We supply and service walking equipment for rehabilitation clinics. They ask us for a powered lower limb exoskeleton that walks patients with paraplegia or hemiplegia. It works inside our wheeled support frame, which keeps the balance and takes the arms.

1. Volume and cost: 100 a year, at a manufacturing cost of 18,000 euros or less each.
2. Wearer: up to 100 kg (1,000 N on the feet). Hip to knee 380 to 470 mm, knee to floor 430 to 560 mm, hip breadth 300 to 360 mm, thigh girth 480 to 560 mm, calf girth 330 to 390 mm.
3. Fitting: leg lengths in steps of 6 mm or finer. Lengths and width are set by hand; other settings may need one key.
4. Powered motion: hip from 15° back to 95° forward at 90°/s, knee from straight to 100° at 140°/s. Each step peaks near 60 N m at the hip and 55 N m at the knee.
5. Ankle: 10° toes up, 20° toes down. A slack foot must be held up with at least 4 N m.
6. Other loads: 70 N sideways at a foot, 600 N forward from each shin, and 300 N backward on each side of the trunk when a helper catches the wearer.
7. Size: at most 800 mm wide at the widest setting, to enter the frame. Mass 30 kg or less.
8. Running time: 2.5 hours on a charge at a mean draw of 100 W. The battery is changed without tools.
9. Safety: a stop that a helper can reach. After a stop or power loss every hip and knee holds 60 N m, and a helper can free it without a battery.
10. Contact: no loose cables outside, no screw or buckle pressing on the wearer, and 25 mm finger gaps (ISO 13854) where joints close.
11. Service: our technicians must be able to take off a whole leg with hand tools.
12. Place of use: dry clinic rooms.

# The design

**What a step asks of the legs**

1. **Hip torque.** A 100 kg wearer's leg, strapped along the device, loads the hip like 6 kg at the footplate. With the longest leg raised straight to 40°, that is 6 × 9.81 × 1.03 m × sin 40° = 39 N m. The device's own leg adds an estimated 27 N m. The total of 66 N m is short-lived, so I set each joint at 47 N m rated and 100 N m peak.

2. **Four motors, not six.** Hips and knees are driven; ankles get springs. Driven ankles would raise the number of the dearest units by half, against the cost aim. The bought parts of one drive weigh 1.0 kg. At the ankle, 0.93 m from the hip, they would add 5.9 N m at 40°.

**A drive that leaves the limb free to change length**

3. **Rotary drive on the joint axis.** A screw actuator beside the thigh, on a 50 mm lever, needs 83 mm of stroke for 112° of knee travel. Its lever shrinks to 28 mm at the ends, so 100 N m becomes 3.6 kN. It would also fill the space that the length adjustment needs. A flat motor and a size 25 strain wave reducer, 100:1, sit round the axis instead.
   - Motor: 47 / 100 / 0.7 efficiency = 0.67 N m, against 0.75 N m continuous.
   - Knee speed: 160°/s is 2,667 rpm at the motor. At 47 N m the joint takes 131 W, so the motor gives 131 / 0.7 = 188 W, against 200 W.
   - Torque path: four 4 mm dowels at radius 15 carry 1,667 N each at 100 N m, or 133 MPa in shear.

4. **One crossed roller bearing, 50 × 80 × 13.** A side force of 70 N at the floor, 1.08 m below the hip at the longest setting, tilts the joint with 76 N m. Two ball bearings 13 mm apart would see 5.8 kN each.

5. **Holding without power.** A spring-applied brake of 0.8 N m on the motor shaft holds 80 N m at the joint. A sprung lever under the joint's cap releases it by hand.

6. **Hollow axis.** The leg's cable passes through a 12 mm bore in each drive, then rolls in a loop under the cover where the limb slides. No cable hangs outside.

**Lengths that a therapist sets by hand**

7. **Flat bar in a link.** A 40 × 19 mm bar slides between two gibs. Round telescopic tubes would need a separate key against twist. Thigh travel is 370 to 490 mm; knee to floor is 420 to 590 mm.

8. **Rack lock.** A row of holes for a 5 mm pin at a 6 mm pitch would leave 1 mm webs. I use three 3 mm pins in a rack of 5 mm pitch, released by a sprung button.

9. **Two gib materials.** At the longest shank only 43 mm of the 80 mm gib carries the bar. Edge pressure from a given moment rises by (80/43)² = 3.5, so these gibs are phosphor bronze. The thigh's stay engaged over their full length and are acetal.

10. **Thigh bar's neck, 40 × 13 mm.** A side force of 70 N acts 0.65 m below it: 45,500 N mm / 997 mm³ = 46 MPa with the cable groove taken out. Local peaks may reach 160 MPa and need a test. The bar is 7075-T6.

**A pelvis that widens but does not twist**

11. **Sliding arms.** Fixed hip frames in several sizes would have to be swapped between patients. Instead, each arm slides 35 mm either way on a carriage. The guide and the chassis are screwed together into a closed box, because the hips twist against each other at every step. Index plungers lock the width from the battery bay.

12. **Hip depth by key.** Four M5 screws fix the hip bracket to the arm, in steps of 14 mm. A lip with two pins carries the leg while they are out.

**Foot, straps and helper**

13. **Ankle.** Two springs press 19 mm before and behind the pin. Their estimated difference of 250 N gives 4.75 N m toes up. A TPU buffer softens the toes-up stop.

14. **Cuffs.** The shank's 4.76 mm cradle reaches round to the front of the shin, so 600 N pushes into metal and not into a strap: 600 × 53 mm / 170 mm³ = 187 MPa at its screw holes, in 7075-T6. The thigh's cradle covers only the outer side, so that different thighs fit.

15. **Handles.** The middle of each 11.1 mm rod stands 57.5 mm out on two feet. At 300 N a foot sees 150 × 57.5 / 123 mm³ = 70 MPa round its M6 thread. A 4.76 mm doubler and a rib lead this load into the chassis and guide.

16. **Supply and stop.** The pack holds 46.8 V × 6 Ah = 281 Wh. The stop button sits on the left shoulder of the backpack. Dry rooms allow open vents.

**Making 100 a year**

- Limb links, bars, hip brackets, arms and soles: milled 7075-T6. Castings would need tools and still need machining at every bearing and slide.
- Drive housings: turned and drilled 6061-T6. All four joints use the same drive.
- The left leg is the right one turned half round, so most pieces serve both. Thigh links, seat brackets and soles are handed, and each leg takes one lock bridge of either hand.
- Chassis: 3.04 mm 5052, laser cut and bent.
- Leg covers, joint caps, backpack shell and back panel: moulded ABS in five tools, with 0.6° draft and 3° where the backpack shell's tool halves shut on each other.
- Flat panels: laser-cut ABS. Battery dock, top cap, port plugs and strap keepers: printed.
- Pads and straps: cut foam, fabric and webbing.
- Bought: motors, reducers, bearings, brakes, encoders, battery, computer, stop button, plungers and fasteners.

**Assembly and service**

1. Shim and press the output bearing; fit flange, flexspline, motor, brake and encoder.
2. Build the foot and ankle on the shank's bar. Bolt each drive to its link; add gibs, bar, lock and driver board.
3. Join thigh, hip bracket and shank. Wire and test the leg on the bench.
4. Build chassis, arms, guide, handles, dock and boards.
5. Join each leg's plug, which ends up between hip bracket and arm; hang the leg on the arm and drive four M5 screws.
6. Fit battery, shell, panel and covers, then cuffs and straps.
7. To remove a leg, draw the seat strap out of its buckle, undo the four screws, lift the leg off the arm and part the plug. The screws come out through holes in the hip padding.

**Check against the brief**

| Need | Verdict |
|---|---|
| 100 a year, 18,000 euros | Not costed. Common drives, shared leg pieces, sprung ankles and few moulds serve it, but the limit stays open until parts and labour are priced |
| Wearer's weight, 1,000 N | To be tested |
| Leg lengths | Met: 370 to 490 and 420 to 590 mm, steps of 5 mm |
| Hip breadth | Met: 268 to 408 mm between cushions |
| Girths | To be tested on people; laid out for 430 to 630 and 300 to 440 mm |
| Setting by hand | Met. Width needs the back panel off; hip depth needs a key |
| Hip and knee motion | Range and hip speed met: 21° back to 102° forward, knee to 112°; 100 and 160°/s. The controller creeps over the last 5° before a stop, and the knee's stop is at −2°, so from 3° to straight the knee misses its 140°/s. That slow zone has to be shortened before release |
| Step torque | Met at the 100 N m peak; heating to be tested |
| Ankle | Travel met: 15° up, 25° down. Holding torque 4.75 N m, to be tested |
| Side, shin and handle loads | To be tested; the worked stresses are 46, 187 and 70 MPa. The 187 MPa leaves out the notch effect of the screw holes; with it, the cradle's fatigue life has to be worked out first |
| Width | Met: 694 mm at the widest |
| Mass | Met by estimate: 5.2 + 2 × (1.8 + 4.2 + 3.6 + 1.3) = 27.0 kg. That is over my own 25 kg budget; to be weighed |
| 2.5 hours | Met with a new pack: 281 Wh / 100 W = 2.8 h. Below 89% of its capacity it falls short, so it has to be replaced by then |
| Battery change | Met: snap-on panel and one latch |
| Stop and holding | Met: 80 N m. The hand release frees one joint at a time, only while held |
| Cables, screws, buckles | Met: cables run inside or are held in grooves; screws and buckles lie in or under padding, flush, or lower than the padding beside them |
| Finger gaps | Missed. The thigh is relieved by 25 mm beside the hip bracket's neck, but behind the knee the links close to about 3.6 mm at the shortest thigh and full flexion. At the ankle the rocker shuts right down on its block. Before release, flexible guards must keep fingers out behind each knee and at the front and rear of each ankle. How they fold through 114° at the knee and 40° at the ankle, and follow the thigh's 120 mm of slide, has still to be worked out; the model does not have them yet. At the hip, a stop at 108° would let the seat bracket come within 20 mm of the arm's front end, so the stop is at 102°: at least 26 mm stay open between thigh and arm, whatever the hip's depth |
| Leg removal | Met: one plug and four screws, once the seat strap is out of its buckle |
| Dry rooms | Met; the vents are not splash-proof |

design.py (build123d, millimetres) builds the pieces and their assembly, and ends with product, the parts list, where each made piece names the folder of its shop programs. Its other words: bodies: what moves as one, the first standing still; joins: how the copies of a body hold; joints: a tree, each at 0 in the pose drawn; stops: copies that meet at the end of a range; couples: gears, screws, belts and cables; springs: their two ends; order: each copy with the way it comes from, and how far; show: about six seconds of the product at work; slings: cloth or cord fast to two bodies; bends: pressed aside as the other moves; carries: the load of its use; yearly: how many are made in a year; spec: the ratings, loads, sizes and flows of such a product; drives: what moves each axis; tools: tool points with their payload; balances: it walks, flies, swims or balances; harnesses: wires and cables with their ends, holds and runs, cut to length; tolerances: datums, sizes and fits that matter, by piece. Part 1 of 4:

FILE: design.py
"""Lower limb rehabilitation exoskeleton: two legs with driven hips and knees and sprung ankles, on a pelvic frame with a backpack.

x to the wearer's right, y forward, z up. The pieces of a leg are built round their joint: Z outward along its axis from the
seam between link and cover, Y up the leg. The left leg is the right one turned half round, so that both share their pieces.
"""

import functools
import math
from collections import defaultdict

from build123d import *


# Skeleton
ANKLE_Z, SHANK, THIGH = 100, 400, 420
KNEE_Z = ANKLE_Z + SHANK
HIP_Z = KNEE_Z + THIGH
SEAM_X = 225
HIP_RANGE, KNEE_RANGE, ANKLE_RANGE = (-21, 102), (-2, 112), (-25, 15)  # further forward, the thigh would close on the arm's front end to less than a finger's gap
WIDTH_RANGE, THIGH_RANGE, SHANK_RANGE = (-35, 35), (-50, 70), (-80, 90)

# Metric screws
PITCH = {3: 0.5, 4: 0.7, 5: 0.8, 6: 1, 10: 1}
CLEARANCE = {3: 3.4, 4: 4.5, 5: 5.5, 6: 6.6}
CAP_HEAD = {3: 5.5, 4: 7, 5: 8.5, 6: 10}
INSERT_D, INSERT_LENGTH = 4, 5
WASHER_T = {3: 0.8, 5: 1, 6: 1.6}  # ISO 7093
SLEEVE_D, SLEEVE_HOLE, SLEEVE_LENGTH = 6.5, 6.1, 10  # a solid M5 thread insert that cuts its own seat
DOWEL_FIT = 0.02  # a dowel's hole is reamed so much under size where it is pressed in, and over where it slips in

# Joint module: radii, and heights along its axis
RATIO = 100
MAIN_BEARING = (25, 40, -10, 3)  # crossed roller bearing 50 x 80 x 13: bore, outside, from, to
SHIM_T, NIP = 0.2, 0.01  # each ring of it is measured, and gets the shim (0.15 to 0.35) that leaves it so much proud of its seat
PILOT_R, OUTPUT_R, OUTPUT_Z = 44, 29, -15.5
MOUNT_R, MOUNT_TOP = 50, 5
CLAMP_RING_T, RING_HOLE = 1.9, 4.2
CUP_Z = MAIN_BEARING[3] + CLAMP_RING_T
CUP_BOSS_TOP, CUP_BOLT_R = CUP_Z + 3.5, 15
SPLINE_R, SPLINE_Z, SPLINE_TOP, SPLINE_BOLT_R = 42.5, 15, 22, 39.5  # seat of a size 25 strain wave set
O_RING_R, O_RING_CORD, O_RING_SEAT = 36.5, 1, 0.8  # an O-ring 71 x 1 on each face of the circular spline, inside its screws
STATOR_R, STATOR_Z, STATOR_TOP, WINDING = 35, 32, 42, 5
ROTOR_R = 20
SHAFT_BORE_R, HUB_R, SHAFT_R, HUB_FLAT, HUB_PLAY = 8, 9.5, 10, 9, 0.02
SHAFT_END_R, SHAFT_FLAT = HUB_R - HUB_PLAY, HUB_FLAT - 0.06  # the round centres a hub, and the flats only drive it
TIGHT, RING_TIGHT = 0.005, 0.01  # on the radius: a bearing's k6 seat, and the p6 seat for the joint encoder ring's H6 bore
JOURNAL_R, SEAL_TRACK_R = SHAFT_R + TIGHT, SHAFT_R - 0.02
SHAFT_Z, GENERATOR_Z, SHAFT_SHOULDER, SHAFT_NECK, SHAFT_TOP = 13, 15.3, 21.7, 53, 67
SNAP_GROOVE = (9.2, GENERATOR_Z - 1.3, GENERATOR_Z)  # for a snap ring SW 19: floor, from, to
BALL_BEARING_R, BALL_BEARING_W = 13.5, 4  # bearing 6704
SEAL_Z, FRONT_BEARING_Z, REAR_BEARING_Z = 23, 28, 46.5
HOUSING_R, HOUSING_TOP, END_TOP = 43, 49.5, 53.5
BRAKE_R, BRAKE_TOP, BRAKE_BOLT_R = 27, 64.5, 23.5
LEVER_Z, LEVER_PIN, LEVER_SWING = 60.5, 4, 10  # the brake's hand release
READER_Z, READER_TOP = 67.5, 69.1
AIR_GAP, MOTOR_RING_R, JOINT_RING_R = 0.5, 8.8, 7.25
RING_SEAT_R = MOTOR_RING_R - HUB_PLAY  # the motor's ring slips on with retaining compound, so that no press force passes the rotor's bearings
BRAKE_HUB_Z, MOTOR_RING_Z, JOINT_RING_Z = END_TOP + AIR_GAP, BRAKE_TOP + AIR_GAP, READER_TOP + AIR_GAP
TUBE_BORE_R, TUBE_R, TUBE_Z, TUBE_TOP = 6, 7.5, -4, 72
TUBE_LAND_R = SHAFT_BORE_R - 0.12
TUBE_SEAT_R, TUBE_BAND = TUBE_R + 0.015, [-0.002, 0.01]  # within this band the tube is always tight, in the flange's H7 bore and in the joint encoder ring
TUBE_GROOVES = [(TUBE_R - 0.2, z, z + 2) for z in (18, 24, 30)]
OUTPUT_BOLT_R = 20.5
LEAD_R, LEAD_ANGLE = 30.5, 225
POST_AT, SHORT_PILLAR, LONG_PILLAR = (8, -31.5), 15, 30
CLIP_REACH, CLIP_LEGS, GRIP_H = 8, 2, 5.5  # a P-clip's screw to its cable, and both its legs together; a rubber grip's height
TRUNK_D, LEAD_D = 4.5, 2.3

# Links and bars
HEAD_R, LINK_HALF, BLEND_R = 61, 42, 60
THIGH_LINK, SHANK_LINK = 307, 290
HEAD_Z, LINK_Z, TRAY_Z = -13, -26, -23.3
DISC_R, DISC_Z, DISC_TOP, DISC_FLOOR, DISC_COVER_T = 56, -27, -14, -19.5, 3.04
STOP_R = 50
FINGER_GAP = 25  # stays open between thigh and hip bracket at full flexion, ISO 13854
BAR_HALF, BAR_Z, BAR_TOP = 20, -23, -4
EDGE_GROOVE = (17, -16, -11)  # floor, from, to
EDGE_CUTTER_D = 25
THIGH_BAR = 288
SHANK_BAR = SHANK + SHANK_RANGE[0] - HEAD_R
COVE_R, OUTER_COVE, INNER_COVE = 6.35, 58.5, 75  # the steps on both faces of the thigh bar's neck run out in coves, which end here
THIGH_GROOVE_END, SHANK_GROOVE_END = 76, 48
BAR_HOLE = (0, 80)
CABLE_X, CABLE_WAY, CABLE_FLOOR = 12, 6, -16
STRIP_LENGTH, STRIP_T = 140, 1.5
DISC_CLIP = (CABLE_X + CLIP_REACH, 34)

# Guide and lock, measured up from a link's lower end
BRIDGE_Y, BRIDGE_TOP_Y, BRIDGE_H, BRIDGE_BEVEL = 16, 100, 11, 9
BRIDGE_HOLES = [(23, 5), (36, 5)]
GIB_Y, GIB_LENGTH, GIB_BACK, GIB_Z = 56, 80, 25, -20
LOCK_Y, LOCK_W, LOCK_H, LOCK_PROUD = 44, 20, 8, 1.5
LOCK_SPRING, LOCK_SPRING_R, LOCK_WIRE = 17, 3.25, 0.9
LOCK_TRAVEL, LOCK_TAIL = 4.5, -23  # pushed flush, the button still locks; a fingertip must follow it 3 mm in
RACK_PITCH, RACK_NOTCH, RACK_SLOT, RACK_FLOOR = 5, 3.2, 3.5, -8.2
RACK_TOOTH = RACK_PITCH - RACK_NOTCH
RACK_FLANK = LOCK_TRAVEL - (RACK_SLOT + RACK_TOOTH) / 2  # the straight part of a tooth, behind its round tip
BRIDGE_SCREWS = [(x, y) for x in (-31, 31) for y in (24, 80)]
BRIDGE_CLIP = (-10, 78)
COVER_SCREW_X, COVER_SCREW_Y, COVER_SCREW_LOW = 34, -154, 62

# Leg covers
WALL, DRAFT = 2.4, 0.6
SHUT_OFF = math.tan(math.radians(3))  # the slope of an edge at which a mould's two halves shut on each other
COVER_TOP, CAP_TOP, CAP_FACE_R = 80, 87, 53
TAIL_HIGH, TAIL_LOW, TAIL_CROWN_R = 77, 47, 220
CAP_LIP_R, CAP_LIP_Z = 56.5, 72
PORT_Y, PORT_W, PORT_H = -79, 18, 17

# Cuffs and straps
STRAP_T, SHELL_T, PAD_T, HIP_PAD_T, CUSHION_T = 2, 3, 6, 6, 10
THIGH_CUFF_Y, THIGH_CUFF_H, SHANK_CUFF_Y, SHANK_CUFF_H = -243, 104, -80, 56
# Width and half depth of a cuff. With 60 mm of hook and loop left, the thigh's takes girths of 430 to 630; the shank's is drawn in through its buckle, from 440 down to 300.
THIGH_CUFF, SHANK_CUFF, CUFF_R = (140, 66), (134, 62), 45
# A shell's thickness, the degrees that it reaches round to the rear and to the front, and its straight end in front
THIGH_SHELL, SHANK_SHELL = (3.04, 50, 50, 3), (4.76, 20, 90, 25)
BOSS_W, BOSS_HALF = 10, 11  # a shell is screwed metal to metal on two bosses that reach through its strap
BUCKLE_T, STRAP_CLAMP_T = 3.5, 3.04  # the base of the seat strap's cam buckle, and the bar on its other end
FRAME_X, FRAME_Y, FRAME_HALF, FRAME_T, FRAME_BAR, TONGUE_W = 130, (5, 60), 33, 3.04, 6, 30  # the shank cuff's buckle, and the strap's end that is sewn round it
BRACKET_T, BRACKET_X = 7, 31
SEAT_Y, SEAT_H = -94, 72
# top, bottom, rows of screws into the link, middle and half pitch of the strap's screws
SEAT_BRACKET = (-58, -146, (-80, -136), SEAT_Y, 20)
THIGH_BRACKET = (-160, -292, (-213, -270), THIGH_CUFF_Y, 30)
SHANK_BRACKET = (-58, -104, (-70, -92), SHANK_CUFF_Y, 10)

# Ankle and foot
ANKLE_MID, ROCKER_TOP, ROCKER_Y, ROCKER_FLAT, ROCKER_TIP, ROCKER_POCKET = -12, -1, 42, 28, 34.5, 26.5
BUFFER_W, BUFFER_H, BUFFER_GIVE = 6, 8, 2
ANKLE_X = SEAM_X + ANKLE_MID
BLOCK_HALF, BLOCK_Z, CHEEK_T, CHEEK_R = 12.2, 19, 5, 27
CHEEK_SCREWS = [(x, y) for x in (-29, 29) for y in (-30, -58)]
CHEEK_DOWELS = [(-20, -70), (20, -70)]
BUSH_D, SPRING_Y, SPRING_LENGTH = 14, 19, 60
# A thrust pin's ball: its radius, and how far its centre lies over the spring and under the rocker
BALL_R, BALL_RISE, BALL_DROP = 3, 4.5, 1
THRUST_COLLAR_R, THRUST_STEM = 6.5, 5
BALL_SEAT_D, GREASE_D, GREASE_DEPTH = 6.5, 2.5, 3.5  # a 90 degree cone over a grease pocket
BALL_SEATS = [(side * SPRING_Y, 0, ANKLE_MID) for side in (-1, 1)]
SPRING_TOP = ANKLE_Z - BALL_DROP - BALL_RISE
SPRING_Z = SPRING_TOP - SPRING_LENGTH
LIFT_SPRING, ANKLE_SPRING = (15, 3), (13, 2.4)
SPRING_WELLS = [(-SPRING_Y, LIFT_SPRING[0] + 1), (SPRING_Y, ANKLE_SPRING[0] + 1)]
FOOT_X, FOOT_HALF, HEEL_Y, TOE_Y = 134, 57, -82, 170
TREAD_T, SOLE_TOP, INSOLE_T, FILM_T = 1.5, 7.5, 1.5, 0.5
RAIL_T, RAIL_FROM, RAIL_TO = 6, -30, 66
RISER_IN, RISER_TIP, RISER_SCREW = -18, 70, (-9, 57)  # the riser runs forward beside the outer rail and takes the forefoot's moment
RAIL_SCREWS, HEEL_SCREWS, INSTEP_SCREW = (-18, 22, 56), [(-24, 21), (-24, 30)], (36, 34)
SENSOR_PADS = [(0, -48), (-28, 102), (28, 92), (-12, 146)]

# Pelvis
ARM_Z, ARM_H, ARM_T, ARM_FRONT = 1046, 62, 10, 107
ARM_X = SEAM_X + DISC_Z
ARM_KNEE_Y, ARM_ROOT_Y, ARM_ROOT = -70, -106, (136, 158)
ARM_ROWS, ARM_PITCH, ARM_NOSE = 15, 14, 3
ARM_GROOVE, ROOT_THREAD = 9, 12
LUG_X, LUG_T, LUG_SCREW = 100, 5.5, (109.5, -22)  # the shoulder strap's tail is screwed to this lug of the arm
ROOT_SCREWS = [(sum(ARM_ROOT) / 2, z) for z in (-15, 0, 15)]
ROOT_DOWELS, ROOT_DOWEL_DEPTH = [(152, -24), (152, 24)], 7  # they take the leg's twist
HIP_HALF, HIP_TOP, HIP_FACE = 33, 166, -5
CARRIAGE_X, CARRIAGE_H, CARRIAGE_T = (37, 160), 78, 10
GUIDE_HALF, GUIDE_H, GUIDE_T = 146, 98, 16
GUIDE_SCREWS = [(x, z) for x in (-138, -95, -30, 30, 95, 138) for z in (-44, 44)]
PLUNGER_X, WIDTH_PITCH = 78, 7
TRUNK_X, TRUNK_DROP = 80, 26  # where a leg's trunk leaves its carriage
WING_Z, WING_TOP = 932, 1106

# Backpack
PACK_Y, CHASSIS_T, PACK_WALL, PANEL_T = -125, 3.04, 3, 3.2
PACK_FILLET = 2  # in the shell's inside corners
CHASSIS_FRONT = PACK_Y + CHASSIS_T
ROOT_SLOT_R = 4  # in the corners of the chassis' slots for the arms
# height, half width at the chassis, x and y of the rear corners, y of the spine
PACK_ROWS = [(862, 122, 120, -180, -199), (888, 137, 135, -183, -210), (905, 146, 144, -184, -215), (940, 156, 154, -187, -223), (990, 164, 160, -192, -233), (1040, 165, 150, -204, -242),
             (1120, 163, 132, -219, -251), (1190, 157, 125, -223, -252), (1235, 154, 123, -219, -247), (1260, 152, 125, -208, -237), (1296, 149, 134, -170, -200)]
# height, foot of the spine's flank, y of the shoulder at x = 150, x of the flank at y = -290
SCOOP_ROWS = [(1020, 80, -256, -203, 74), (1090, 83, -237, -197, 76), (1150, 88, -218, -190, 76), (1210, 95, -198, -179, 68),
              (1255, 96, -184, -170, 56), (1300, 88, -164, -156, 6)]
PACK_TOP = 1287
PACK_OUTLINE = [(112, 868, 60), (175, 921), (175, 1248), (120, 1273, 200), (58, PACK_TOP, 60)]
PANEL = [(121, 904, 18), (143, 1005, 30), (73, 1042, 35), (73, 1260, 18)]
PANEL_LOW, PANEL_GAP = 894, 1.6
PANEL_HOOKS = [(73, 1085, 0), (73, 1205, 0), (131, 950, 12.3)]  # on the panel's edge, with its slant
FLANK_Z, FLANK_X, FLANK_LEAN, FLANK_YAW = 1080, 154.5, 4.5, 18  # the black flanks lean inward toward the top and the rear
FLANGE_Z, FLANGE_LENGTH, FLANGE_H, BEND_R = 1114, 138, 59, 4
FLANK_SCREW, FLANK_HOLE, FLANK_CORNER = (-175, 1120), (-157, 1105), (-165, 1253)
HANDLE_D, HANDLE_SPAN, HANDLE_OUT, HANDLE_R = 11.112, 108, 57.5, 22
HANDLE_Y, HANDLE_Z, HANDLE_TILT = -160, 1183, 4
DOUBLER_T = 4.76
LAMP_Z, LAMP_LENGTH, LAMP_W, LAMP_T, LAMP_SCREW = 1085, 82, 10, 6, 49
STOP_AT, STOP_OUT = (-115, -185.5, 1230), (-0.29, -0.93, 0.23)
RIB_X, RIB_T, RIB_FOOT, RIB_STEM = 128, 8, (-44, 44), (72, 130, 188)  # the ribs' screws, by their height above the arms
ROCKER_AT, JACK_AT = (-157, -134, 944), (-164, -134, 988)
SHELL_SCREWS = [(x * s, z) for x, z in ((108, 886), (102, 1265)) for s in (-1, 1)]
SHOULDER_SCREWS, CLINCH_HOLE, YOKE_SPACER_D = [(-88, 1262), (88, 1262)], 6.4, 12
TOP_CAP_SCREWS = [(-36, -160), (36, -160)]
BATTERY, BATTERY_Z, DOCK_T = (196, 52, 74), 947, 8
DOCK_SCREWS = [(x, BATTERY_Z + z) for x in (-80, 80) for z in (-24, 24)]
DOCK_RIM, DOCK_PLAY, DOCK_KEY_X, PLUG_Y = 34, 0.3, 50, 46
PLUG_SCREWS = [(-16, PLUG_Y), (16, PLUG_Y)]
RESISTOR_AT, RESISTOR_HOLES = (-80, 1213), [(-10.7, -19.85), (10.7, 19.85)]  # a 50 W housed resistor
RESISTOR_SCREWS = [(RESISTOR_AT[0] + x, RESISTOR_AT[1] + z) for x, z in RESISTOR_HOLES]

# Boards and computer: size, pitch of the screws, middle
BOARD_T, PACK_STANDOFF, GUARD_PILLAR = 1.6, 10, 80
DRIVER = ((70, 76), (62, 66), (0, -103))
POWER = ((160, 68), (150, 58), (0, 1133))
SUPERVISOR = ((56, 66), (46, 56), (88, 1208))
COMPUTER = ((100, 79), (92, 71), (0, 1212))
DRIVER_SOCKETS = {"in": (4, -14), "out": (-14, -30), "motor": (-19, 31), "brake": (19, 33), "encoder": (-3, 33), "foot": (4, -33)}
POWER_SOCKETS = {"battery": (0, -26), "left": (-32, -26), "right": (32, -26), "stop": (-58, 28), "panel": (-58, -27), "computer": (-22, 28), "supervisor": (56, 28),
                 "cut-out": (-68, 19), "resistor": (-40, 28)}
LAMP_BOARD, FOOT_BOARD, FOOT_BOARD_Z = (18, 124), (18, 48), 54


# Sketching and drilling

UP, DOWN = (0, 0, 1), (0, 0, -1)
FRONT, REAR = (0, 1, 0), (0, -1, 0)
CUT = Mode.SUBTRACT
BACK = Plane.XZ.offset(-PACK_Y)  # the chassis' rear face: X right, Y up, Z rearward


def circle_of(radius, count, start=0):
    return [(radius * math.cos(a), radius * math.sin(a)) for a in (math.radians(start + 360 * k / count) for k in range(count))]


def corners_of(board, placed=True):
    _, (w, h), (x, y) = board
    return [(x * placed + i * w / 2, y * placed + j * h / 2) for i in (-1, 1) for j in (-1, 1)]


def rib_screws(heights, z=0):
    return [(x, z + height) for x in (-RIB_X, RIB_X) for height in heights]


def both_sides(half):
    """A symmetric outline from its right half."""
    return [*half, *[(-p[0], *p[1:]) for p in reversed(half) if p[0]]]


def at(points, z, out=UP, plane=Plane.XY):
    """Places on a face at height z, whose own Z points out of it."""
    return [plane.location * Plane((x, y, z), z_dir=out).location for x, y in points]


def aimed(point, out):
    return Plane(point, z_dir=out).location


def outline(points):
    """A polygon; a third number rounds that corner."""
    area = sum(a[0] * b[1] - b[0] * a[1] for a, b in zip(points, [*points[1:], points[0]]))
    with BuildSketch() as sketch:
        Polygon(*[p[:2] for p in points][:: 1 if area > 0 else -1], align=None)
        for x, y, radius in (p for p in points if len(p) > 2):
            fillet(sketch.vertices().sort_by_distance((x, y, 0))[0], radius)
    return sketch.sketch


def oblong(x0, x1, y0, y1, radius=0):
    with BuildSketch() as sketch:
        with Locations(((x0 + x1) / 2, (y0 + y1) / 2)):
            RectangleRounded(abs(x1 - x0), abs(y1 - y0), radius) if radius else Rectangle(abs(x1 - x0), abs(y1 - y0))
    return sketch.sketch


def discs(radius, points=((0, 0),)):
    with BuildSketch() as sketch:
        with Locations(*points):
            Circle(radius)
    return sketch.sketch


def track(width, *points):
    """A slot with round ends through the points."""
    with BuildSketch() as sketch:
        for (x0, y0), (x1, y1) in zip(points, points[1:]):
            with Locations(((x0 + x1) / 2, (y0 + y1) / 2)):
                SlotCenterToCenter(math.hypot(x1 - x0, y1 - y0), width, rotation=math.degrees(math.atan2(y1 - y0, x1 - x0)))
    return sketch.sketch


def grown(sketch, by):
    with BuildSketch() as larger:
        add(sketch)
        offset(amount=by)
    return larger.sketch


def slab(sketch, z0, z1, mode=Mode.ADD, plane=Plane.XY):
    """Extrudes a sketch between two heights."""
    return extrude(plane.offset(z0) * sketch, amount=z1 - z0, dir=plane.z_dir, mode=mode)


def turned(profile, mode=Mode.ADD):
    """Revolves a half section of (radius, height) about Z."""
    return revolve(Plane.XZ * outline(profile), axis=Axis.Z, mode=mode)


def ring(r0, r1, z0, z1, mode=Mode.ADD):
    return turned([(r0, z0), (r1, z0), (r1, z1), (r0, z1)], mode)


def bore(places, steps):
    """Holes of (diameter, depth) steps, down from each place."""
    with BuildPart() as tool:
        turned([(0, 0), *[(d / 2, -depth) for d, depth in steps], (0, -steps[-1][1])])
    with Locations(*places):
        add(tool.part, mode=CUT)


def drilled(places, d, depth):
    bore(places, [(d, 0), (d, depth)])


def reamed(places, d, depth, lead=0.3):
    bore(places, [(d + 2 * lead, 0), (d, lead), (d, depth)])


def tapped(places, m, depth):
    """A blind thread, drilled three pitches deeper."""
    bore(places, [(m, 0), (m, depth), (m - PITCH[m], depth), (m - PITCH[m], depth + 3 * PITCH[m])])


def counterbored(places, m, sunk, depth):
    bore(places, [(CAP_HEAD[m] + 1, 0), (CAP_HEAD[m] + 1, sunk), (CLEARANCE[m], sunk), (CLEARANCE[m], depth)])


def countersunk(places, m, depth):
    """For ISO 10642 heads."""
    bore(places, [(2.24 * m, 0), (CLEARANCE[m], (2.24 * m - CLEARANCE[m]) / 2), (CLEARANCE[m], depth)])


def bends_of(path):
    """Each corner (x, y, radius) of a strap's centre line: where its arc starts and ends, its centre, radius and turn to the left."""
    arcs = []
    for before, (x, y, radius), after in zip(path, path[1:], path[2:]):
        corner = Vector(x, y)
        a, b = (corner - Vector(*before[:2])).normalized(), (Vector(*after[:2]) - corner).normalized()
        turn = math.atan2(a.cross(b).Z, a.dot(b))
        reach = radius * math.tan(abs(turn) / 2)
        start = corner - a * reach
        arcs.append((start, corner + b * reach, start + Vector(-a.Y, a.X) * math.copysign(radius, turn), radius, math.degrees(turn)))
    return arcs


def beside(path, by):
    """The centre line of a layer that lies so far to the left of another."""
    ways = [(Vector(*b[:2]) - Vector(*a[:2])).normalized() for a, b in zip(path, path[1:])]
    radii = [(), *[(radius - by * math.copysign(1, turn),) for *_, radius, turn in bends_of(path)], ()]
    shifts = [(a + b).rotate(Axis.Z, 90) * (by / (1 + a.dot(b))) for a, b in zip([ways[0], *ways], [*ways, ways[-1]])]
    return [(p[0] + shift.X, p[1] + shift.Y, *radius) for p, shift, radius in zip(path, shifts, radii)]


def band(path, thickness):
    """The section of a strap or bent sheet along its centre line."""
    first, last, arcs = Vector(*path[0]), Vector(*path[-1]), bends_of(path)
    ways = [(arcs[0][0] - first).normalized(), (last - arcs[-1][1]).normalized()]
    left = [Vector(-w.Y, w.X) * (thickness / 2) for w in ways]
    with BuildSketch() as sketch:
        with BuildLine():
            for side in (1, -1):
                point = first + left[0] * side
                for start, _, centre, radius, turn in arcs:
                    arm = (start - centre) * (1 - side * math.copysign(thickness / 2, turn) / radius)
                    Line(point, centre + arm)
                    point = centre + arm.rotate(Axis.Z, turn)
                    ThreePointArc(centre + arm, centre + arm.rotate(Axis.Z, turn / 2), point)
                Line(point, last + left[1] * side)
            Line(first + left[0], first - left[0])
            Line(last + left[1], last - left[1])
        make_face()
    return sketch.sketch


def creases(part, angle):
    """The edges at which its faces turn by more than the angle."""
    normals = defaultdict(list)
    for face in part.faces():
        for edge in face.edges():
            normals[edge].append(face.normal_at(edge @ 0.5))
    return ShapeList(edge for edge, ways in normals.items() if ways[0].get_angle(ways[-1]) > angle)


def mirrored(part):
    with BuildPart() as other:
        add(part)
        mirror(about=Plane.YZ, mode=Mode.REPLACE)
    return other.part


# Joint module, the same at both hips and both knees

MOUNT_SCREWS = circle_of(MOUNT_R, 6)
SPLINE_SCREWS = circle_of(SPLINE_BOLT_R, 12)
CUP_SCREWS = circle_of(CUP_BOLT_R, 8, 22.5)
CUP_DOWELS = circle_of(CUP_BOLT_R, 4)  # they take the torque from the flexspline
CUP_PIN_HOLE = 4.06  # the flexspline is ordered with pin holes 4 D10: the flange's spigot centres it, not the dowels
OUTPUT_SCREWS = circle_of(OUTPUT_BOLT_R, 8)
OUTPUT_DOWELS = circle_of(21, 2, 157.5)
BRAKE_SCREWS = circle_of(BRAKE_BOLT_R, 3, 90)
DISC_SCREWS = circle_of(30, 4)
LEAD_SLOT = (7, *[circle_of(LEAD_R, 1, LEAD_ANGLE + turn)[0] for turn in (-6, 6)])

GEAR_RIM, MOTOR_RIM = SPLINE_Z + 3, SPLINE_TOP - 3
OUTER_SEAT_Z, INNER_SEAT_Z = MAIN_BEARING[3] + SHIM_T - NIP, MAIN_BEARING[2] - SHIM_T + NIP
GEAR_HOUSING = [(40.5, -9.7), (43.5, -9.7), (PILOT_R - 0.02, -9.2), (PILOT_R - 0.02, 0), (54, 0), (54, MOUNT_TOP), (45, MOUNT_TOP), (45, GEAR_RIM),
                (SPLINE_R + 0.3, GEAR_RIM), (SPLINE_R, GEAR_RIM - 0.3), (SPLINE_R, SPLINE_Z), (O_RING_R, SPLINE_Z), (O_RING_R, SPLINE_Z - O_RING_SEAT),
                (34.5, SPLINE_Z - O_RING_SEAT), (34.5, OUTER_SEAT_Z), (MAIN_BEARING[1] - TIGHT, OUTER_SEAT_Z), (MAIN_BEARING[1] - TIGHT, -9.2)]
MOTOR_HOUSING = [(SPLINE_R + 0.3, MOTOR_RIM), (45, MOTOR_RIM), (45, 25), (HOUSING_R, 27), (HOUSING_R, HOUSING_TOP), (STATOR_R + 0.525, HOUSING_TOP),
                 (STATOR_R + 0.025, HOUSING_TOP - 0.5), (STATOR_R + 0.025, STATOR_Z), (BALL_BEARING_R + 0.3, STATOR_Z), (BALL_BEARING_R, STATOR_Z - 0.3),
                 (BALL_BEARING_R, FRONT_BEARING_Z), (12.3, FRONT_BEARING_Z), (12.3, SEAL_Z + 4), (13, SEAL_Z + 4), (13, SEAL_Z + 0.5), (13.5, SEAL_Z),
                 (33, SEAL_Z), (34, SPLINE_TOP + O_RING_SEAT), (O_RING_R, SPLINE_TOP + O_RING_SEAT), (O_RING_R, SPLINE_TOP), (SPLINE_R, SPLINE_TOP), (SPLINE_R, MOTOR_RIM + 0.3)]
END_PLATE = [(BALL_BEARING_R + 0.3, 46), (16.5, 46), (16.5, 48), (STATOR_R - 0.4, 48), (STATOR_R, 48.4), (STATOR_R, HOUSING_TOP), (HOUSING_R, HOUSING_TOP),
             (HOUSING_R, END_TOP - 0.3), (HOUSING_R - 0.3, END_TOP), (12, END_TOP), (12, 51), (BALL_BEARING_R, 51), (BALL_BEARING_R, 46.3)]
OUTPUT_FLANGE = [(12, OUTPUT_Z), (OUTPUT_R - 0.4, OUTPUT_Z), (OUTPUT_R - 0.02, OUTPUT_Z + 0.4), (OUTPUT_R - 0.02, INNER_SEAT_Z), (MAIN_BEARING[0] + TIGHT, INNER_SEAT_Z),
                 (MAIN_BEARING[0] + TIGHT, 2.5), (24.5, MAIN_BEARING[3]), (9.98, MAIN_BEARING[3]), (9.98, 7.5), (9.5, 8), (TUBE_R + 0.5, 8), (TUBE_R, 7.5), (TUBE_R, TUBE_Z),
                 (6.5, TUBE_Z), (6.5, -8)]
ROTOR_SHAFT = [(SHAFT_BORE_R, SHAFT_Z), (SHAFT_END_R - 0.3, SHAFT_Z), (SHAFT_END_R, SHAFT_Z + 0.3), (SHAFT_END_R, SHAFT_SHOULDER), (SHAFT_R - 0.2, SHAFT_SHOULDER),
               (SEAL_TRACK_R, SHAFT_SHOULDER + 0.6), (SEAL_TRACK_R, FRONT_BEARING_Z - 1), (JOURNAL_R, FRONT_BEARING_Z), (JOURNAL_R, STATOR_Z), (11, STATOR_Z),
               (11, 33), (ROTOR_R - 0.5, 33), (ROTOR_R - 0.02, 33.5), (ROTOR_R - 0.02, STATOR_TOP + 2),
               (21.5, STATOR_TOP + 2), (21.5, 45), (11, 45), (11, REAR_BEARING_Z), (JOURNAL_R, REAR_BEARING_Z), (JOURNAL_R, SHAFT_NECK - 1), (SHAFT_END_R, SHAFT_NECK),
               (SHAFT_END_R, MOTOR_RING_Z), (RING_SEAT_R, MOTOR_RING_Z), (RING_SEAT_R, SHAFT_TOP - 0.3), (RING_SEAT_R - 0.3, SHAFT_TOP), (SHAFT_BORE_R, SHAFT_TOP)]
# The tube's land runs in the rotor shaft as a gap seal, 0.12 to 0.15 wide and 54 long, with three grooves that are packed with sealing grease.
CABLE_TUBE = [(TUBE_BORE_R + 0.4, TUBE_Z), (TUBE_R - 0.3, TUBE_Z), (TUBE_SEAT_R, TUBE_Z + 0.8), (TUBE_SEAT_R, 8.5), (TUBE_LAND_R, 10), (TUBE_LAND_R, 36), (TUBE_LAND_R - 0.03, 36.5),
              (TUBE_LAND_R - 0.03, JOINT_RING_Z), (JOINT_RING_R + RING_TIGHT, JOINT_RING_Z), (JOINT_RING_R + RING_TIGHT, TUBE_TOP - 0.3), (JOINT_RING_R - 0.2, TUBE_TOP),
              (TUBE_BORE_R + 0.7, TUBE_TOP), (TUBE_BORE_R, TUBE_TOP - 1.5), (TUBE_BORE_R, TUBE_Z + 1)]


def shaft_end(radius=HUB_R, flat=HUB_FLAT):
    """A round with two flats: the bore of a hub, or an end of the rotor shaft."""
    with BuildSketch() as hole:
        Circle(radius)
        Rectangle(2 * flat, 30, mode=Mode.INTERSECT)
    return hole.sketch


def make_gear_housing():
    with BuildPart() as housing:
        turned(GEAR_HOUSING)
        drilled(at(MOUNT_SCREWS, MOUNT_TOP), CLEARANCE[4], MOUNT_TOP)
        tapped(at(SPLINE_SCREWS, SPLINE_Z), 3, 7.5)
    return housing.part


def make_motor_housing():
    with BuildPart() as housing:
        turned(MOTOR_HOUSING)
        ring(16.5, STATOR_R - 1, STATOR_Z - WINDING - 1, STATOR_Z, CUT)  # room for the end windings
        drilled(at(SPLINE_SCREWS, HOUSING_TOP), CLEARANCE[3], HOUSING_TOP - SPLINE_TOP)
    return housing.part


def make_end_plate():
    with BuildPart() as plate:
        turned(END_PLATE)
        drilled(at(SPLINE_SCREWS, END_TOP), CLEARANCE[3], 6)
        drilled(at([*BRAKE_SCREWS, POST_AT], END_TOP), 3, 6)
        slab(track(*LEAD_SLOT), 47, END_TOP, CUT)  # phase leads
    return plate.part


def make_lead_sleeve():
    with BuildPart() as sleeve:  # lines the end plate's slot
        slab(track(*LEAD_SLOT), 48, END_TOP)
        slab(track(LEAD_SLOT[0] - 1, *LEAD_SLOT[1:]), 48, END_TOP, CUT)
    return sleeve.part


def make_output_flange():
    with BuildPart() as flange:
        turned(OUTPUT_FLANGE)
        tapped(at(CUP_SCREWS, MAIN_BEARING[3]), 4, 10)
        reamed(at(CUP_DOWELS, MAIN_BEARING[3]), 4 - DOWEL_FIT, 7.5)
        tapped(at(OUTPUT_SCREWS, OUTPUT_Z, DOWN), 5, 11.5)
        reamed(at(OUTPUT_DOWELS, OUTPUT_Z, DOWN), 4 - DOWEL_FIT, 7)
    return flange.part


def make_clamp_ring():
    with BuildPart() as clamp:
        ring(10.2, OUTPUT_R, 0, CLAMP_RING_T)
        drilled(at(CUP_SCREWS, CLAMP_RING_T), CLEARANCE[4], CLAMP_RING_T)
        drilled(at(CUP_DOWELS, CLAMP_RING_T), RING_HOLE, CLAMP_RING_T)
    return clamp.part


def make_rotor_shaft():
    with BuildPart() as shaft:
        turned(ROTOR_SHAFT)
        for side in (-1, 1):  # flats that drive the wave generator and the brake's hub
            flat = oblong(side * SHAFT_FLAT, side * 15, -8, 8)
            slab(flat, SHAFT_Z, SHAFT_SHOULDER, CUT)
            slab(flat, BRAKE_HUB_Z, SHAFT_TOP, CUT)
        ring(SNAP_GROOVE[0], SHAFT_R, *SNAP_GROOVE[1:], CUT)
    return shaft.part


def make_cable_tube():
    with BuildPart() as tube:
        turned(CABLE_TUBE)
        for floor, z0, z1 in TUBE_GROOVES:
            ring(floor, SHAFT_BORE_R, z0, z1, CUT)
    return tube.part


def make_snap_ring():
    with BuildPart() as clip:
        ring(SNAP_GROOVE[0], SNAP_GROOVE[0] + 1.75, GENERATOR_Z - 1.2, GENERATOR_Z)
        slab(oblong(0, 15, -1.5, 1.5), SHAFT_Z, GENERATOR_Z, CUT)
    return clip.part


def make_outer_shim():
    with BuildPart() as shim:
        ring(35, MAIN_BEARING[1] - 0.1, MAIN_BEARING[3], MAIN_BEARING[3] + SHIM_T)
    return shim.part


def make_inner_shim():
    with BuildPart() as shim:
        ring(MAIN_BEARING[0] + 0.1, OUTPUT_R - 0.5, MAIN_BEARING[2] - SHIM_T, MAIN_BEARING[2])
    return shim.part


def bearing_ring(r0, r1, width, outer):
    """One ring of a bearing; the row of balls or rollers is a ridge on the inner one"""
    pitch, mid, h, edge = (r0 + r1) / 2, width / 2, (r1 - r0) / 4.5, width / 20
    with BuildPart() as race:
        if outer:
            r = pitch + 0.05
            turned([(r, 0), (r1 - edge, 0), (r1, edge), (r1, width - edge), (r1 - edge, width), (r, width), (r, mid + h), (r + h, mid), (r, mid - h)])
        else:
            turned([(r0 + edge, 0), (pitch, 0), (pitch, mid - h), (pitch + h, mid), (pitch, mid + h), (pitch, width), (r0 + edge, width), (r0, width - edge), (r0, edge)])
    return race.part


def make_output_bearing_outer_ring():
    return bearing_ring(*MAIN_BEARING[:2], MAIN_BEARING[3] - MAIN_BEARING[2], True)


def make_output_bearing_inner_ring():
    return bearing_ring(*MAIN_BEARING[:2], MAIN_BEARING[3] - MAIN_BEARING[2], False)


def make_rotor_bearing_outer_ring():
    return bearing_ring(SHAFT_R, BALL_BEARING_R, BALL_BEARING_W, True)


def make_rotor_bearing_inner_ring():
    return bearing_ring(SHAFT_R, BALL_BEARING_R, BALL_BEARING_W, False)


def make_circular_spline():
    with BuildPart() as spline:  # the fine teeth are drawn as smooth faces
        ring(31.7, SPLINE_R, SPLINE_Z, SPLINE_TOP)
        chamfer(spline.edges().filter_by(GeomType.CIRCLE).group_by(SortBy.RADIUS)[-1], 0.5)
        drilled(at(SPLINE_SCREWS, SPLINE_TOP), CLEARANCE[3], SPLINE_TOP - SPLINE_Z)
    return spline.part


def make_flexspline():
    with BuildPart() as cup:
        turned([(10, CUP_Z), (20, CUP_Z), (20, CUP_Z + 0.8), (31.3, CUP_Z + 0.8, 2), (31.3, SPLINE_Z - 1), (31.5, SPLINE_Z), (31.5, SPLINE_TOP), (30.6, SPLINE_TOP),
                (30.6, CUP_Z + 1.5, 1.3), (20, CUP_Z + 1.5), (20, CUP_BOSS_TOP), (10, CUP_BOSS_TOP)])
        drilled(at(CUP_SCREWS, CUP_BOSS_TOP), CLEARANCE[4], 4)
        drilled(at(CUP_DOWELS, CUP_BOSS_TOP), CUP_PIN_HOLE, 4)
    return cup.part


def make_wave_generator():
    with BuildPart() as plug:
        slab(discs(30.4), GENERATOR_Z, SHAFT_SHOULDER)
        ring(24.5, 28.5, SHAFT_SHOULDER - 1.5, SHAFT_SHOULDER, CUT)  # between the races of its bearing
        slab(shaft_end(), SHAFT_Z, SHAFT_SHOULDER, CUT)
        reamed(at([(0, 0)], SHAFT_SHOULDER), 2 * HUB_R, 0.3, 0.15)
    return plug.part


def make_motor_stator():
    with BuildPart() as stack:
        ring(25.5, STATOR_R, STATOR_Z, STATOR_TOP)
        chamfer(stack.edges().filter_by(GeomType.CIRCLE).group_by(SortBy.RADIUS)[-1], 0.3)
        with Locations((0, 0, (STATOR_Z + STATOR_TOP) / 2)), PolarLocations(25.5, 18):
            Box(2.4, 1.2, STATOR_TOP - STATOR_Z, mode=CUT)  # slot mouths
    return stack.part


def make_motor_windings():
    with BuildPart() as windings:
        for z, way in ((STATOR_Z, -1), (STATOR_TOP, 1)):
            turned([(26.8, z), (33, z), (33, z + way * 3.5), (32, z + way * WINDING), (28, z + way * WINDING), (26.8, z + way * 3.5)])
    return windings.part


def make_motor_rotor():
    with BuildPart() as rotor:
        ring(ROTOR_R, 24.9, STATOR_Z - 2, STATOR_TOP + 2)
        chamfer(rotor.edges().filter_by(GeomType.CIRCLE).group_by(SortBy.RADIUS)[0], 0.3)
        with Locations((0, 0, (STATOR_Z + STATOR_TOP) / 2)), PolarLocations(24.9, 20):
            Box(5, 0.5, 20, mode=CUT)  # between the magnets
    return rotor.part


def make_lip_seal():
    with BuildPart() as seal:  # sold oversize and with a tight lip, drawn as it sits
        turned([(SEAL_TRACK_R, 0.6), (11, 0.6), (11, 3), (12, 3), (12, 0), (13, 0), (13, 3.6), (12.6, 4), (10.4, 4), (SHAFT_R + 0.3, 2), (SEAL_TRACK_R, 1.4)])
    return seal.part


def make_o_ring():
    with BuildPart() as seal:
        Torus(O_RING_R - O_RING_CORD / 2, O_RING_CORD / 2)
    return seal.part


def make_wave_washer():
    with BuildPart() as washer:  # drawn flat, at its working height
        ring(12, BALL_BEARING_R - 0.3, 0, 0.5)
    return washer.part


def make_brake_body():
    with BuildPart() as body:
        turned([(13, END_TOP), (BRAKE_R, END_TOP), (BRAKE_R, BRAKE_TOP), (10.5, BRAKE_TOP), (10.5, END_TOP + 4.5), (13, END_TOP + 4.5), (13, END_TOP + 3.1), (20.5, END_TOP + 3.1),
                (20.5, END_TOP + 1.4), (13, END_TOP + 1.4)])
        drilled(at(BRAKE_SCREWS, BRAKE_TOP), CLEARANCE[3], BRAKE_TOP - END_TOP)
        drilled([aimed((side * (BRAKE_R + 1), 0, LEVER_Z), (side, 0, 0)) for side in (-1, 1)], LEVER_PIN + 0.1, 5.1)
    return body.part


def make_brake_lever():
    inside, outside = BRAKE_R + 1.5, BRAKE_R + 4
    with BuildPart() as lever:  # pulled outward, it lifts the armature; let go, the brake's springs throw it back
        ring(inside, outside, LEVER_Z - 3, LEVER_Z + 3)
        slab(oblong(-40, 40, -40, -3), END_TOP, BRAKE_TOP, CUT)
        for side in (-1, 1):
            slab(discs(LEVER_PIN / 2, [(0, LEVER_Z)]), side * (BRAKE_R - 4), side * (inside + 1), plane=Plane.YZ)
        slab(band([(inside + 1, LEVER_Z), (35, LEVER_Z, 3), (42, LEVER_Z + 7, 3), (53, LEVER_Z + 7)], 2.5), -6, 6, plane=Plane.YZ)
    return lever.part


def make_brake_disc():
    with BuildPart() as disc:
        slab(discs(12.5), BRAKE_HUB_Z, END_TOP + 4)
        slab(discs(20), END_TOP + 1.5, END_TOP + 3)
        slab(shaft_end(), END_TOP, END_TOP + 4, CUT)
    return disc.part


def encoder_ring(r0, r1, z0, z1):
    """Its steel carrier lies against a shoulder; a puller takes it off by its two holes."""
    with BuildPart() as magnet:
        turned([(r0 + 0.2, z0), (r1, z0), (r1, z1), (r0, z1), (r0, z0 + 0.2)])
        drilled(at(circle_of(r0 + 2.5, 2), z1), 2, z1 - z0)
    return magnet.part


def make_motor_encoder_ring():
    return encoder_ring(MOTOR_RING_R, 16, MOTOR_RING_Z, SHAFT_TOP)


def make_joint_encoder_ring():
    return encoder_ring(JOINT_RING_R, 14, JOINT_RING_Z, TUBE_TOP)


READER_SOCKET = (-11, -23, READER_TOP + 2.2)


def make_encoder_reader():
    x, y, _ = READER_SOCKET
    with BuildPart() as reader:
        ring(TUBE_R + 1, BRAKE_R, READER_Z, READER_TOP)
        drilled(at(BRAKE_SCREWS, READER_TOP), CLEARANCE[3], 2)
        slab(oblong(x - 5.3, x + 5.3, y, y + 5), READER_TOP, READER_TOP + 4.4)  # JST GH socket
    return reader.part


def make_encoder_spacer():
    with BuildPart() as spacer:
        ring(1.6, 3, 0, READER_Z - BRAKE_TOP)
    return spacer.part


# Links, bars and their locks


def link_outline(length, inset=0, head=HEAD_R):
    """A round head that blends into a straight tail."""
    half = LINK_HALF - inset
    with BuildSketch() as sketch:
        Circle(head - inset)
        Rectangle(2 * half, length - inset, align=(Align.CENTER, Align.MAX))
        sides = sketch.vertices().filter_by(lambda v: abs(abs(v.X) - half) < 0.01).group_by(Axis.Y)
        fillet(sides[-1], BLEND_R + inset)
        fillet(sketch.vertices().group_by(Axis.Y)[0], 14 - inset)
    return sketch.sketch


def stop_pin_at(swing, side):
    """The stop pin stands half the sum of its swing's two limits from the middle of the disc's groove; each side of the body has its own hole."""
    return circle_of(STOP_R, 1, -90 - side * sum(swing) / 2)[0]


def cover_screws(y):
    return [(-COVER_SCREW_X, y), (COVER_SCREW_X, y)]


def bracket_screws(bracket):
    return [(x, y) for x in (-BRACKET_X, BRACKET_X) for y in bracket[2]]


def finger_room():
    """What the hip bracket's neck and a finger in front of it take of the right thigh at full flexion"""
    half = HIP_HALF + FINGER_GAP
    return Rot(0, 0, -HIP_RANGE[1]) * oblong(-half, half, 15, HIP_TOP, FINGER_GAP)


def link(length, swing, brackets, tray_top, pad_end, notch):
    guide, wall, pad, way = BRIDGE_TOP_Y - length, LINK_HALF - 3, 26, BAR_HALF + 0.3
    with BuildPart() as body:
        slab(link_outline(length), LINK_Z, 0)
        fillet(body.edges().group_by(Axis.Z)[0], 4)
        slab(oblong(-70, 70, -52, 70), LINK_Z, HEAD_Z, CUT)  # the disc and its neck swing here
        slab(discs(DISC_R + 1), LINK_Z, HEAD_Z, CUT)
        bore(at([(0, 0)], 0), [(2 * PILOT_R + 1, 0), (2 * PILOT_R, 0.5), (2 * PILOT_R, -MAIN_BEARING[2]), (72, -MAIN_BEARING[2]), (72, -HEAD_Z)])  # its floor clamps the output bearing
        tray = [(pad, tray_top, 5), (pad, pad_end, 4), (wall, pad_end, 5), (wall, -130, 5), (pad, -130, 4), (pad, -160, 4), (wall, -160, 5), (wall, guide, 5), (way, guide, 1),
                (way, 14 - length, 0.5), (pad + 1, 14 - length, 5), (pad + 1, -length - 1)]
        slab(outline(both_sides(tray)), TRAY_Z, 0, CUT)
        slab(oblong(-pad - 1, pad + 1, -length - 10, notch - length, 5), LINK_Z, 0, CUT)
        slab(oblong(-GIB_BACK, GIB_BACK, GIB_Y - length - GIB_LENGTH / 2, GIB_Y - length + GIB_LENGTH / 2, 3.5), GIB_Z, 0, CUT)
        drilled(at(MOUNT_SCREWS, 0), 4, -HEAD_Z)
        reamed(at([stop_pin_at(swing, side) for side in (-1, 1)], HEAD_Z, DOWN), 6 - DOWEL_FIT, -HEAD_Z)
        tapped(at(corners_of(DRIVER), 0), 3, 7)
        tapped(at([(x, y - length) for x, y in BRIDGE_SCREWS], 0), 4, 10)
        counterbored(at(cover_screws(COVER_SCREW_Y) + cover_screws(COVER_SCREW_LOW - length), LINK_Z, DOWN), 3, 6, -LINK_Z)
        for bracket in brackets:
            tapped(at(bracket_screws(bracket), LINK_Z, DOWN), 4, 8.5)
    return body.part


@functools.cache
def make_thigh_link():
    with BuildPart() as thigh:
        add(link(THIGH_LINK, HIP_RANGE, (SEAT_BRACKET, THIGH_BRACKET), tray_top=-76, pad_end=-88, notch=13))
        slab(finger_room(), LINK_Z, HEAD_Z, CUT)
    return thigh.part


def make_mirrored_thigh_link():
    return mirrored(make_thigh_link())

def make_shank_link():
    return link(SHANK_LINK, KNEE_RANGE, (SHANK_BRACKET,), tray_top=-60, pad_end=-98, notch=5)


def disc_with_neck(half, top, blend):
    with BuildSketch() as sketch:
        Circle(DISC_R)
        Rectangle(2 * half, top, align=(Align.CENTER, Align.MIN))
        fillet(sketch.vertices().filter_by(lambda v: 1 < v.Y < DISC_R), blend)
    return sketch.sketch


def disc_seats(swing):
    """Cuts a joint disc to take a drive's output flange, the stop pin, the trunk and the disc cover"""
    with BuildSketch(mode=Mode.PRIVATE) as room:
        Circle(45)
        add(discs(4, DISC_SCREWS), mode=CUT)
    slab(room.sketch, DISC_Z, DISC_FLOOR, CUT)
    reamed(at([(0, 0)], DISC_TOP), 2 * OUTPUT_R, DISC_TOP - OUTPUT_Z)
    drilled(at([(0, 0)], DISC_TOP), 26, 10)
    drilled(at(OUTPUT_SCREWS, OUTPUT_Z), CLEARANCE[5], 5)
    drilled(at(OUTPUT_DOWELS, OUTPUT_Z), 4 + DOWEL_FIT, 5)
    drilled(at([DISC_CLIP], DISC_TOP), 3, 6)
    tapped(at(DISC_SCREWS, DISC_Z, DOWN), 3, 6)
    sweep_angle = swing[1] - swing[0] - math.degrees(1 / STOP_R)  # a 6 mm pin in a 7 mm groove
    with BuildSketch(mode=Mode.PRIVATE) as groove:
        with BuildLine(mode=Mode.PRIVATE):
            arc = CenterArc((0, 0), STOP_R, -90 - sweep_angle / 2, sweep_angle)
        SlotArc(arc, 7)
    slab(groove.sketch, DISC_TOP - 4.5, DISC_TOP, CUT)


def rack_rows(lock, travel):
    return range(lock + travel[0] - RACK_PITCH, lock + travel[1] + RACK_PITCH + 1, RACK_PITCH)


def rack_outline(rows):
    """A slot with a notch to each side at each row. The teeth are round at their tips, and the end notches run square across and stop the slide."""
    tip, half = LOCK_TRAVEL - RACK_FLANK, RACK_NOTCH / 2
    with BuildSketch() as rack:
        with BuildLine():
            for y in rows:
                Line((0 if y == rows[0] else tip, y - half), (LOCK_TRAVEL, y - half))
                ThreePointArc((LOCK_TRAVEL, y - half), (LOCK_TRAVEL + half, y), (LOCK_TRAVEL, y + half))
                Line((LOCK_TRAVEL, y + half), (0 if y == rows[-1] else tip, y + half))
            for y in rows[:-1]:
                ThreePointArc((tip, y + half), (RACK_SLOT / 2, y + RACK_PITCH / 2), (tip, y + half + RACK_TOOTH))
            mirror(about=Plane.YZ)
        make_face()
    return rack.sketch


THIGH_RACK, SHANK_RACK = rack_rows(THIGH - THIGH_LINK + LOCK_Y, THIGH_RANGE), rack_rows(SHANK - SHANK_LINK + LOCK_Y, SHANK_RANGE)


def bar_tracks(top, rack, groove_end, loop_way):
    """Cuts a bar's rack, its guide grooves and the upper end of its cable way."""
    slab(rack_outline(rack), RACK_FLOOR, BAR_TOP, CUT)
    drilled(at([BAR_HOLE], BAR_Z, DOWN), CLEARANCE[4], 4)
    for side in (-1, 1):
        x = side * (EDGE_GROOVE[0] + EDGE_CUTTER_D / 2)
        slab(track(EDGE_CUTTER_D, (x, groove_end), (x, top)), *EDGE_GROOVE[1:], CUT)
    slab(track(CABLE_WAY, (-CABLE_X, groove_end), (-CABLE_X, top - 58)), DISC_Z, CABLE_FLOOR, CUT)
    slab(track(CABLE_WAY, (CABLE_X, top - 88), (CABLE_X, top - 58)), BAR_Z, BAR_TOP, CUT)  # the trunk changes sides here
    slab(track(CABLE_WAY, (CABLE_X, top - 70), (CABLE_X, top + 5)), BAR_TOP - CABLE_WAY, BAR_TOP, CUT)
    x = CABLE_X + (CABLE_WAY - loop_way) / 2
    slab(track(loop_way, (x, top - 30), (x, top + 5)), BAR_TOP - 12, BAR_TOP, CUT)  # room for the cable's rolling loop


def make_thigh_bar():
    with BuildPart() as bar:
        slab(disc_with_neck(BAR_HALF, THIGH_BAR, 12), DISC_Z, BAR_TOP)
        for step in ((-2 * DISC_R, OUTER_COVE + COVE_R, DISC_TOP, 20), (INNER_COVE - COVE_R, 2 * THIGH_BAR, -50, BAR_Z)):
            slab(oblong(*step, COVE_R), -HEAD_R, HEAD_R, CUT, Plane.YZ)
        chamfer(bar.edges().filter_by(Axis.Z).group_by(Axis.Y)[-1], 1)
        disc_seats(KNEE_RANGE)
        bar_tracks(THIGH_BAR, THIGH_RACK, THIGH_GROOVE_END, 9)
        slab(track(CABLE_WAY, (CABLE_X, THIGH_GROOVE_END - 10), (CABLE_X, THIGH_BAR - 70)), DISC_Z, CABLE_FLOOR, CUT)
        slab(track(CABLE_WAY, (CABLE_X, 38), (CABLE_X, THIGH_GROOVE_END)), DISC_Z, DISC_Z + CABLE_WAY, CUT)  # shallow through the neck
    return bar.part


def make_shank_bar():
    rise = (ROCKER_TIP - ROCKER_FLAT) * math.tan(math.radians(ANKLE_RANGE[1]))  # the tip lies level on the buffer at the stop
    rocker = [(10, -11, 7.5), (10, 0, 2.9), (ROCKER_FLAT, 0), (ROCKER_TIP, rise, 0.5), (BAR_HALF + 3, ROCKER_Y - 14, 20)]
    with BuildPart() as bar:
        slab(outline(both_sides([*rocker, (BAR_HALF + 3, ROCKER_Y - 4, 3), (BAR_HALF, ROCKER_Y, 7), (BAR_HALF, SHANK_BAR - 1), (BAR_HALF - 1, SHANK_BAR)])), BAR_Z, ROCKER_TOP)
        slab(oblong(-30, 30, ROCKER_Y, SHANK_BAR), BAR_TOP, ROCKER_TOP, CUT)
        bar_tracks(SHANK_BAR, SHANK_RACK, SHANK_GROOVE_END, CABLE_WAY)
        slab(track(CABLE_WAY, (3, -14), (CABLE_X, -5), (CABLE_X, SHANK_BAR - 70)), BAR_Z, CABLE_FLOOR, CUT)
        thick = ROCKER_TOP - BAR_Z
        bore(at([(0, 0)], ROCKER_TOP), [(BUSH_D + 1, 0), (BUSH_D, 0.5), (BUSH_D, thick - 0.5), (BUSH_D + 1, thick)])  # seat of two 12 x 14 bushes
        bore([aimed(seat, REAR) for seat in BALL_SEATS], [(BALL_SEAT_D, 0), (GREASE_D, (BALL_SEAT_D - GREASE_D) / 2), (GREASE_D, GREASE_DEPTH)])
        for side in (-1, 1):
            slab(track(8, (8, ANKLE_MID), (15, ANKLE_MID)), side * ROCKER_POCKET, side * ROCKER_TIP, CUT, Plane.YZ)
            drilled([aimed((side * (BAR_HALF + 3), ROCKER_Y - 7, ROCKER_TOP - 4), (side, 0, 0))], 2.5, 3)
    return bar.part


HIP_SCREWS = [(i * 2 * ARM_PITCH, ARM_Z - HIP_Z + j * ARM_ROWS) for i in (-1, 1) for j in (-1, 1)]
# With its screws out, the leg hangs on the arm by a lip and slides to the next holes; two pins in the lip run in the arm's upper groove
LIP_Y, LIP_Z, LIP_PINS = ARM_Z - HIP_Z + ARM_H / 2 + 0.1, DISC_Z - ARM_T + 0.5, [(x, HIP_TOP, DISC_Z - ARM_T / 2 + 0.3) for x in (-25, 25)]
NECK_HOLES, NECK_HOLE = [((side * HIP_HALF, 63, -15), (side, 0, 0)) for side in (-1, 1)], [(4, 0), (4, 3), (0.2, 4.2)]


def make_hip_bracket():
    with BuildPart() as bracket:
        slab(disc_with_neck(HIP_HALF, HIP_TOP, 7), LIP_Z, HIP_FACE)
        fillet(bracket.edges().filter_by(Axis.Z).group_by(Axis.Y)[-1], 9)
        slab(oblong(-70, 70, -70, LIP_Y), LIP_Z, DISC_Z, CUT)
        slab(discs(HEAD_R + 1.5), DISC_TOP, HIP_FACE, CUT)
        slab(oblong(-70, 70, -70, 58), DISC_TOP, HIP_FACE, CUT)
        disc_seats(HIP_RANGE)
        slab(outline(both_sides([(28, 68, 7), (28, 100, 5), (21, 106, 5), (21, HIP_TOP - 6, 7)])), LIP_Z, HIP_FACE - 4, CUT)
        slab(track(CABLE_WAY, (CABLE_X, 38), (CABLE_X, 72)), DISC_Z, DISC_FLOOR, CUT)
        reamed(at(HIP_SCREWS, DISC_Z, DOWN), SLEEVE_HOLE, SLEEVE_LENGTH + 4)
        drilled([aimed(pin, FRONT) for pin in LIP_PINS], 5 - DOWEL_FIT, 10)
        bore([aimed(*hole) for hole in NECK_HOLES], NECK_HOLE)
    return bracket.part


DISC_COVER = [(0, 0), (DISC_R, 0), (DISC_R, 1), (DISC_R - 2, DISC_COVER_T), (0, DISC_COVER_T)]


def make_disc_cover():
    with BuildPart() as cover:
        turned(DISC_COVER)
        countersunk(at(DISC_SCREWS, DISC_COVER_T), 3, DISC_COVER_T)
        drilled(at(circle_of(22, 4), DISC_COVER_T), 3.2, DISC_COVER_T)
    return cover.part


def make_groove_strip():
    with BuildPart() as strip:
        slab(oblong(-CABLE_WAY / 2, CABLE_WAY / 2, 0, STRIP_LENGTH), 0, STRIP_T)
    return strip.part


def make_gib():
    end = GIB_LENGTH / 2 - 0.05
    with BuildPart() as gib:
        slab(outline([(BAR_HALF + 0.06, -end), (GIB_BACK, -end, 3.6), (GIB_BACK, end, 3.6), (BAR_HALF + 0.06, end)]), GIB_Z, 0)
        tongue = [(EDGE_GROOVE[0] + 0.2, 2 - end), (BAR_HALF + 0.06, -end), (BAR_HALF + 0.06, end), (EDGE_GROOVE[0] + 0.2, end - 2)]
        slab(outline(tongue), EDGE_GROOVE[1] + 0.06, EDGE_GROOVE[2] - 0.06)
    return gib.part


def make_shank_gib():
    return make_gib()  # in bronze: at the longest setting 43 mm of it carry the bar


@functools.cache
def make_bridge():
    with BuildPart() as bridge:
        slab(oblong(-LINK_HALF, LINK_HALF, BRIDGE_Y, BRIDGE_TOP_Y), 0, BRIDGE_H)
        chamfer(bridge.edges().group_by(Axis.Z)[-1].sort_by(Axis.Y)[-1], BRIDGE_BEVEL)
        slab(oblong(LOCK_TAIL - LOCK_TRAVEL, 50, LOCK_Y - LOCK_W / 2 - 0.05, LOCK_Y + LOCK_W / 2 + 0.05, 3.5), 0, LOCK_H + 0.15, CUT)
        slab(oblong(LOCK_TAIL - LOCK_SPRING, 0, LOCK_Y - 5, LOCK_Y + 5, 1.7), 0, 7.2, CUT)  # seat of the lock spring
        slab(discs(12, [(LINK_HALF + 8, LOCK_Y)]), 0, BRIDGE_H, CUT)  # room for the fingertip
        drilled(at(BRIDGE_HOLES, -LINK_HALF, DOWN, Plane.YZ), 2.5, 4)
        slab(oblong(-25, 25, 58, 88, 5), 0, 6, CUT)
        slab(oblong(-25, 25, 19, 30, 5), 0, LOCK_H + 0.15, CUT)
        counterbored(at(BRIDGE_SCREWS, BRIDGE_H), 4, 3.5, BRIDGE_H)
        drilled(at(cover_screws(COVER_SCREW_LOW), BRIDGE_H), CLEARANCE[3], BRIDGE_H)
        drilled(at(both_sides([BRIDGE_CLIP]), BRIDGE_H), 3, 6)
    return bridge.part


def make_mirrored_bridge():
    return mirrored(make_bridge())


LOCK_PINS = [(LOCK_TRAVEL, k * RACK_PITCH) for k in (-1, 0, 1)]


def make_lock_button():
    half, nose = LOCK_W / 2, LINK_HALF + LOCK_PROUD
    with BuildPart() as button:
        slab(outline([(LOCK_TAIL, -half, 3.6), (nose, -half, 2), (nose, half, 2), (LOCK_TAIL, half, 3.6)]), 0.05, LOCK_H + 0.05)
        slab(oblong(LOCK_TRAVEL - 5, LOCK_TRAVEL + 5, 1 - half, half - 1, 2), BAR_TOP + 0.3, 0.05)  # backs the pins down to the rack
        reamed(at(LOCK_PINS, LOCK_H + 0.05), 3 - DOWEL_FIT, 12)
    return button.part


def make_lock_spring():
    with BuildPart() as spring:  # the room that its coils take
        ring(LOCK_SPRING_R - LOCK_WIRE, LOCK_SPRING_R, 0, LOCK_SPRING)
    return spring.part


# Leg covers


def drafted(sketch, z0, z1, way=1, mode=Mode.ADD):
    """Extrudes a sketch so that it narrows upward, or widens with way = -1."""
    return extrude(Plane.XY.offset(z0) * sketch, amount=z1 - z0, taper=way * DRAFT, mode=mode)
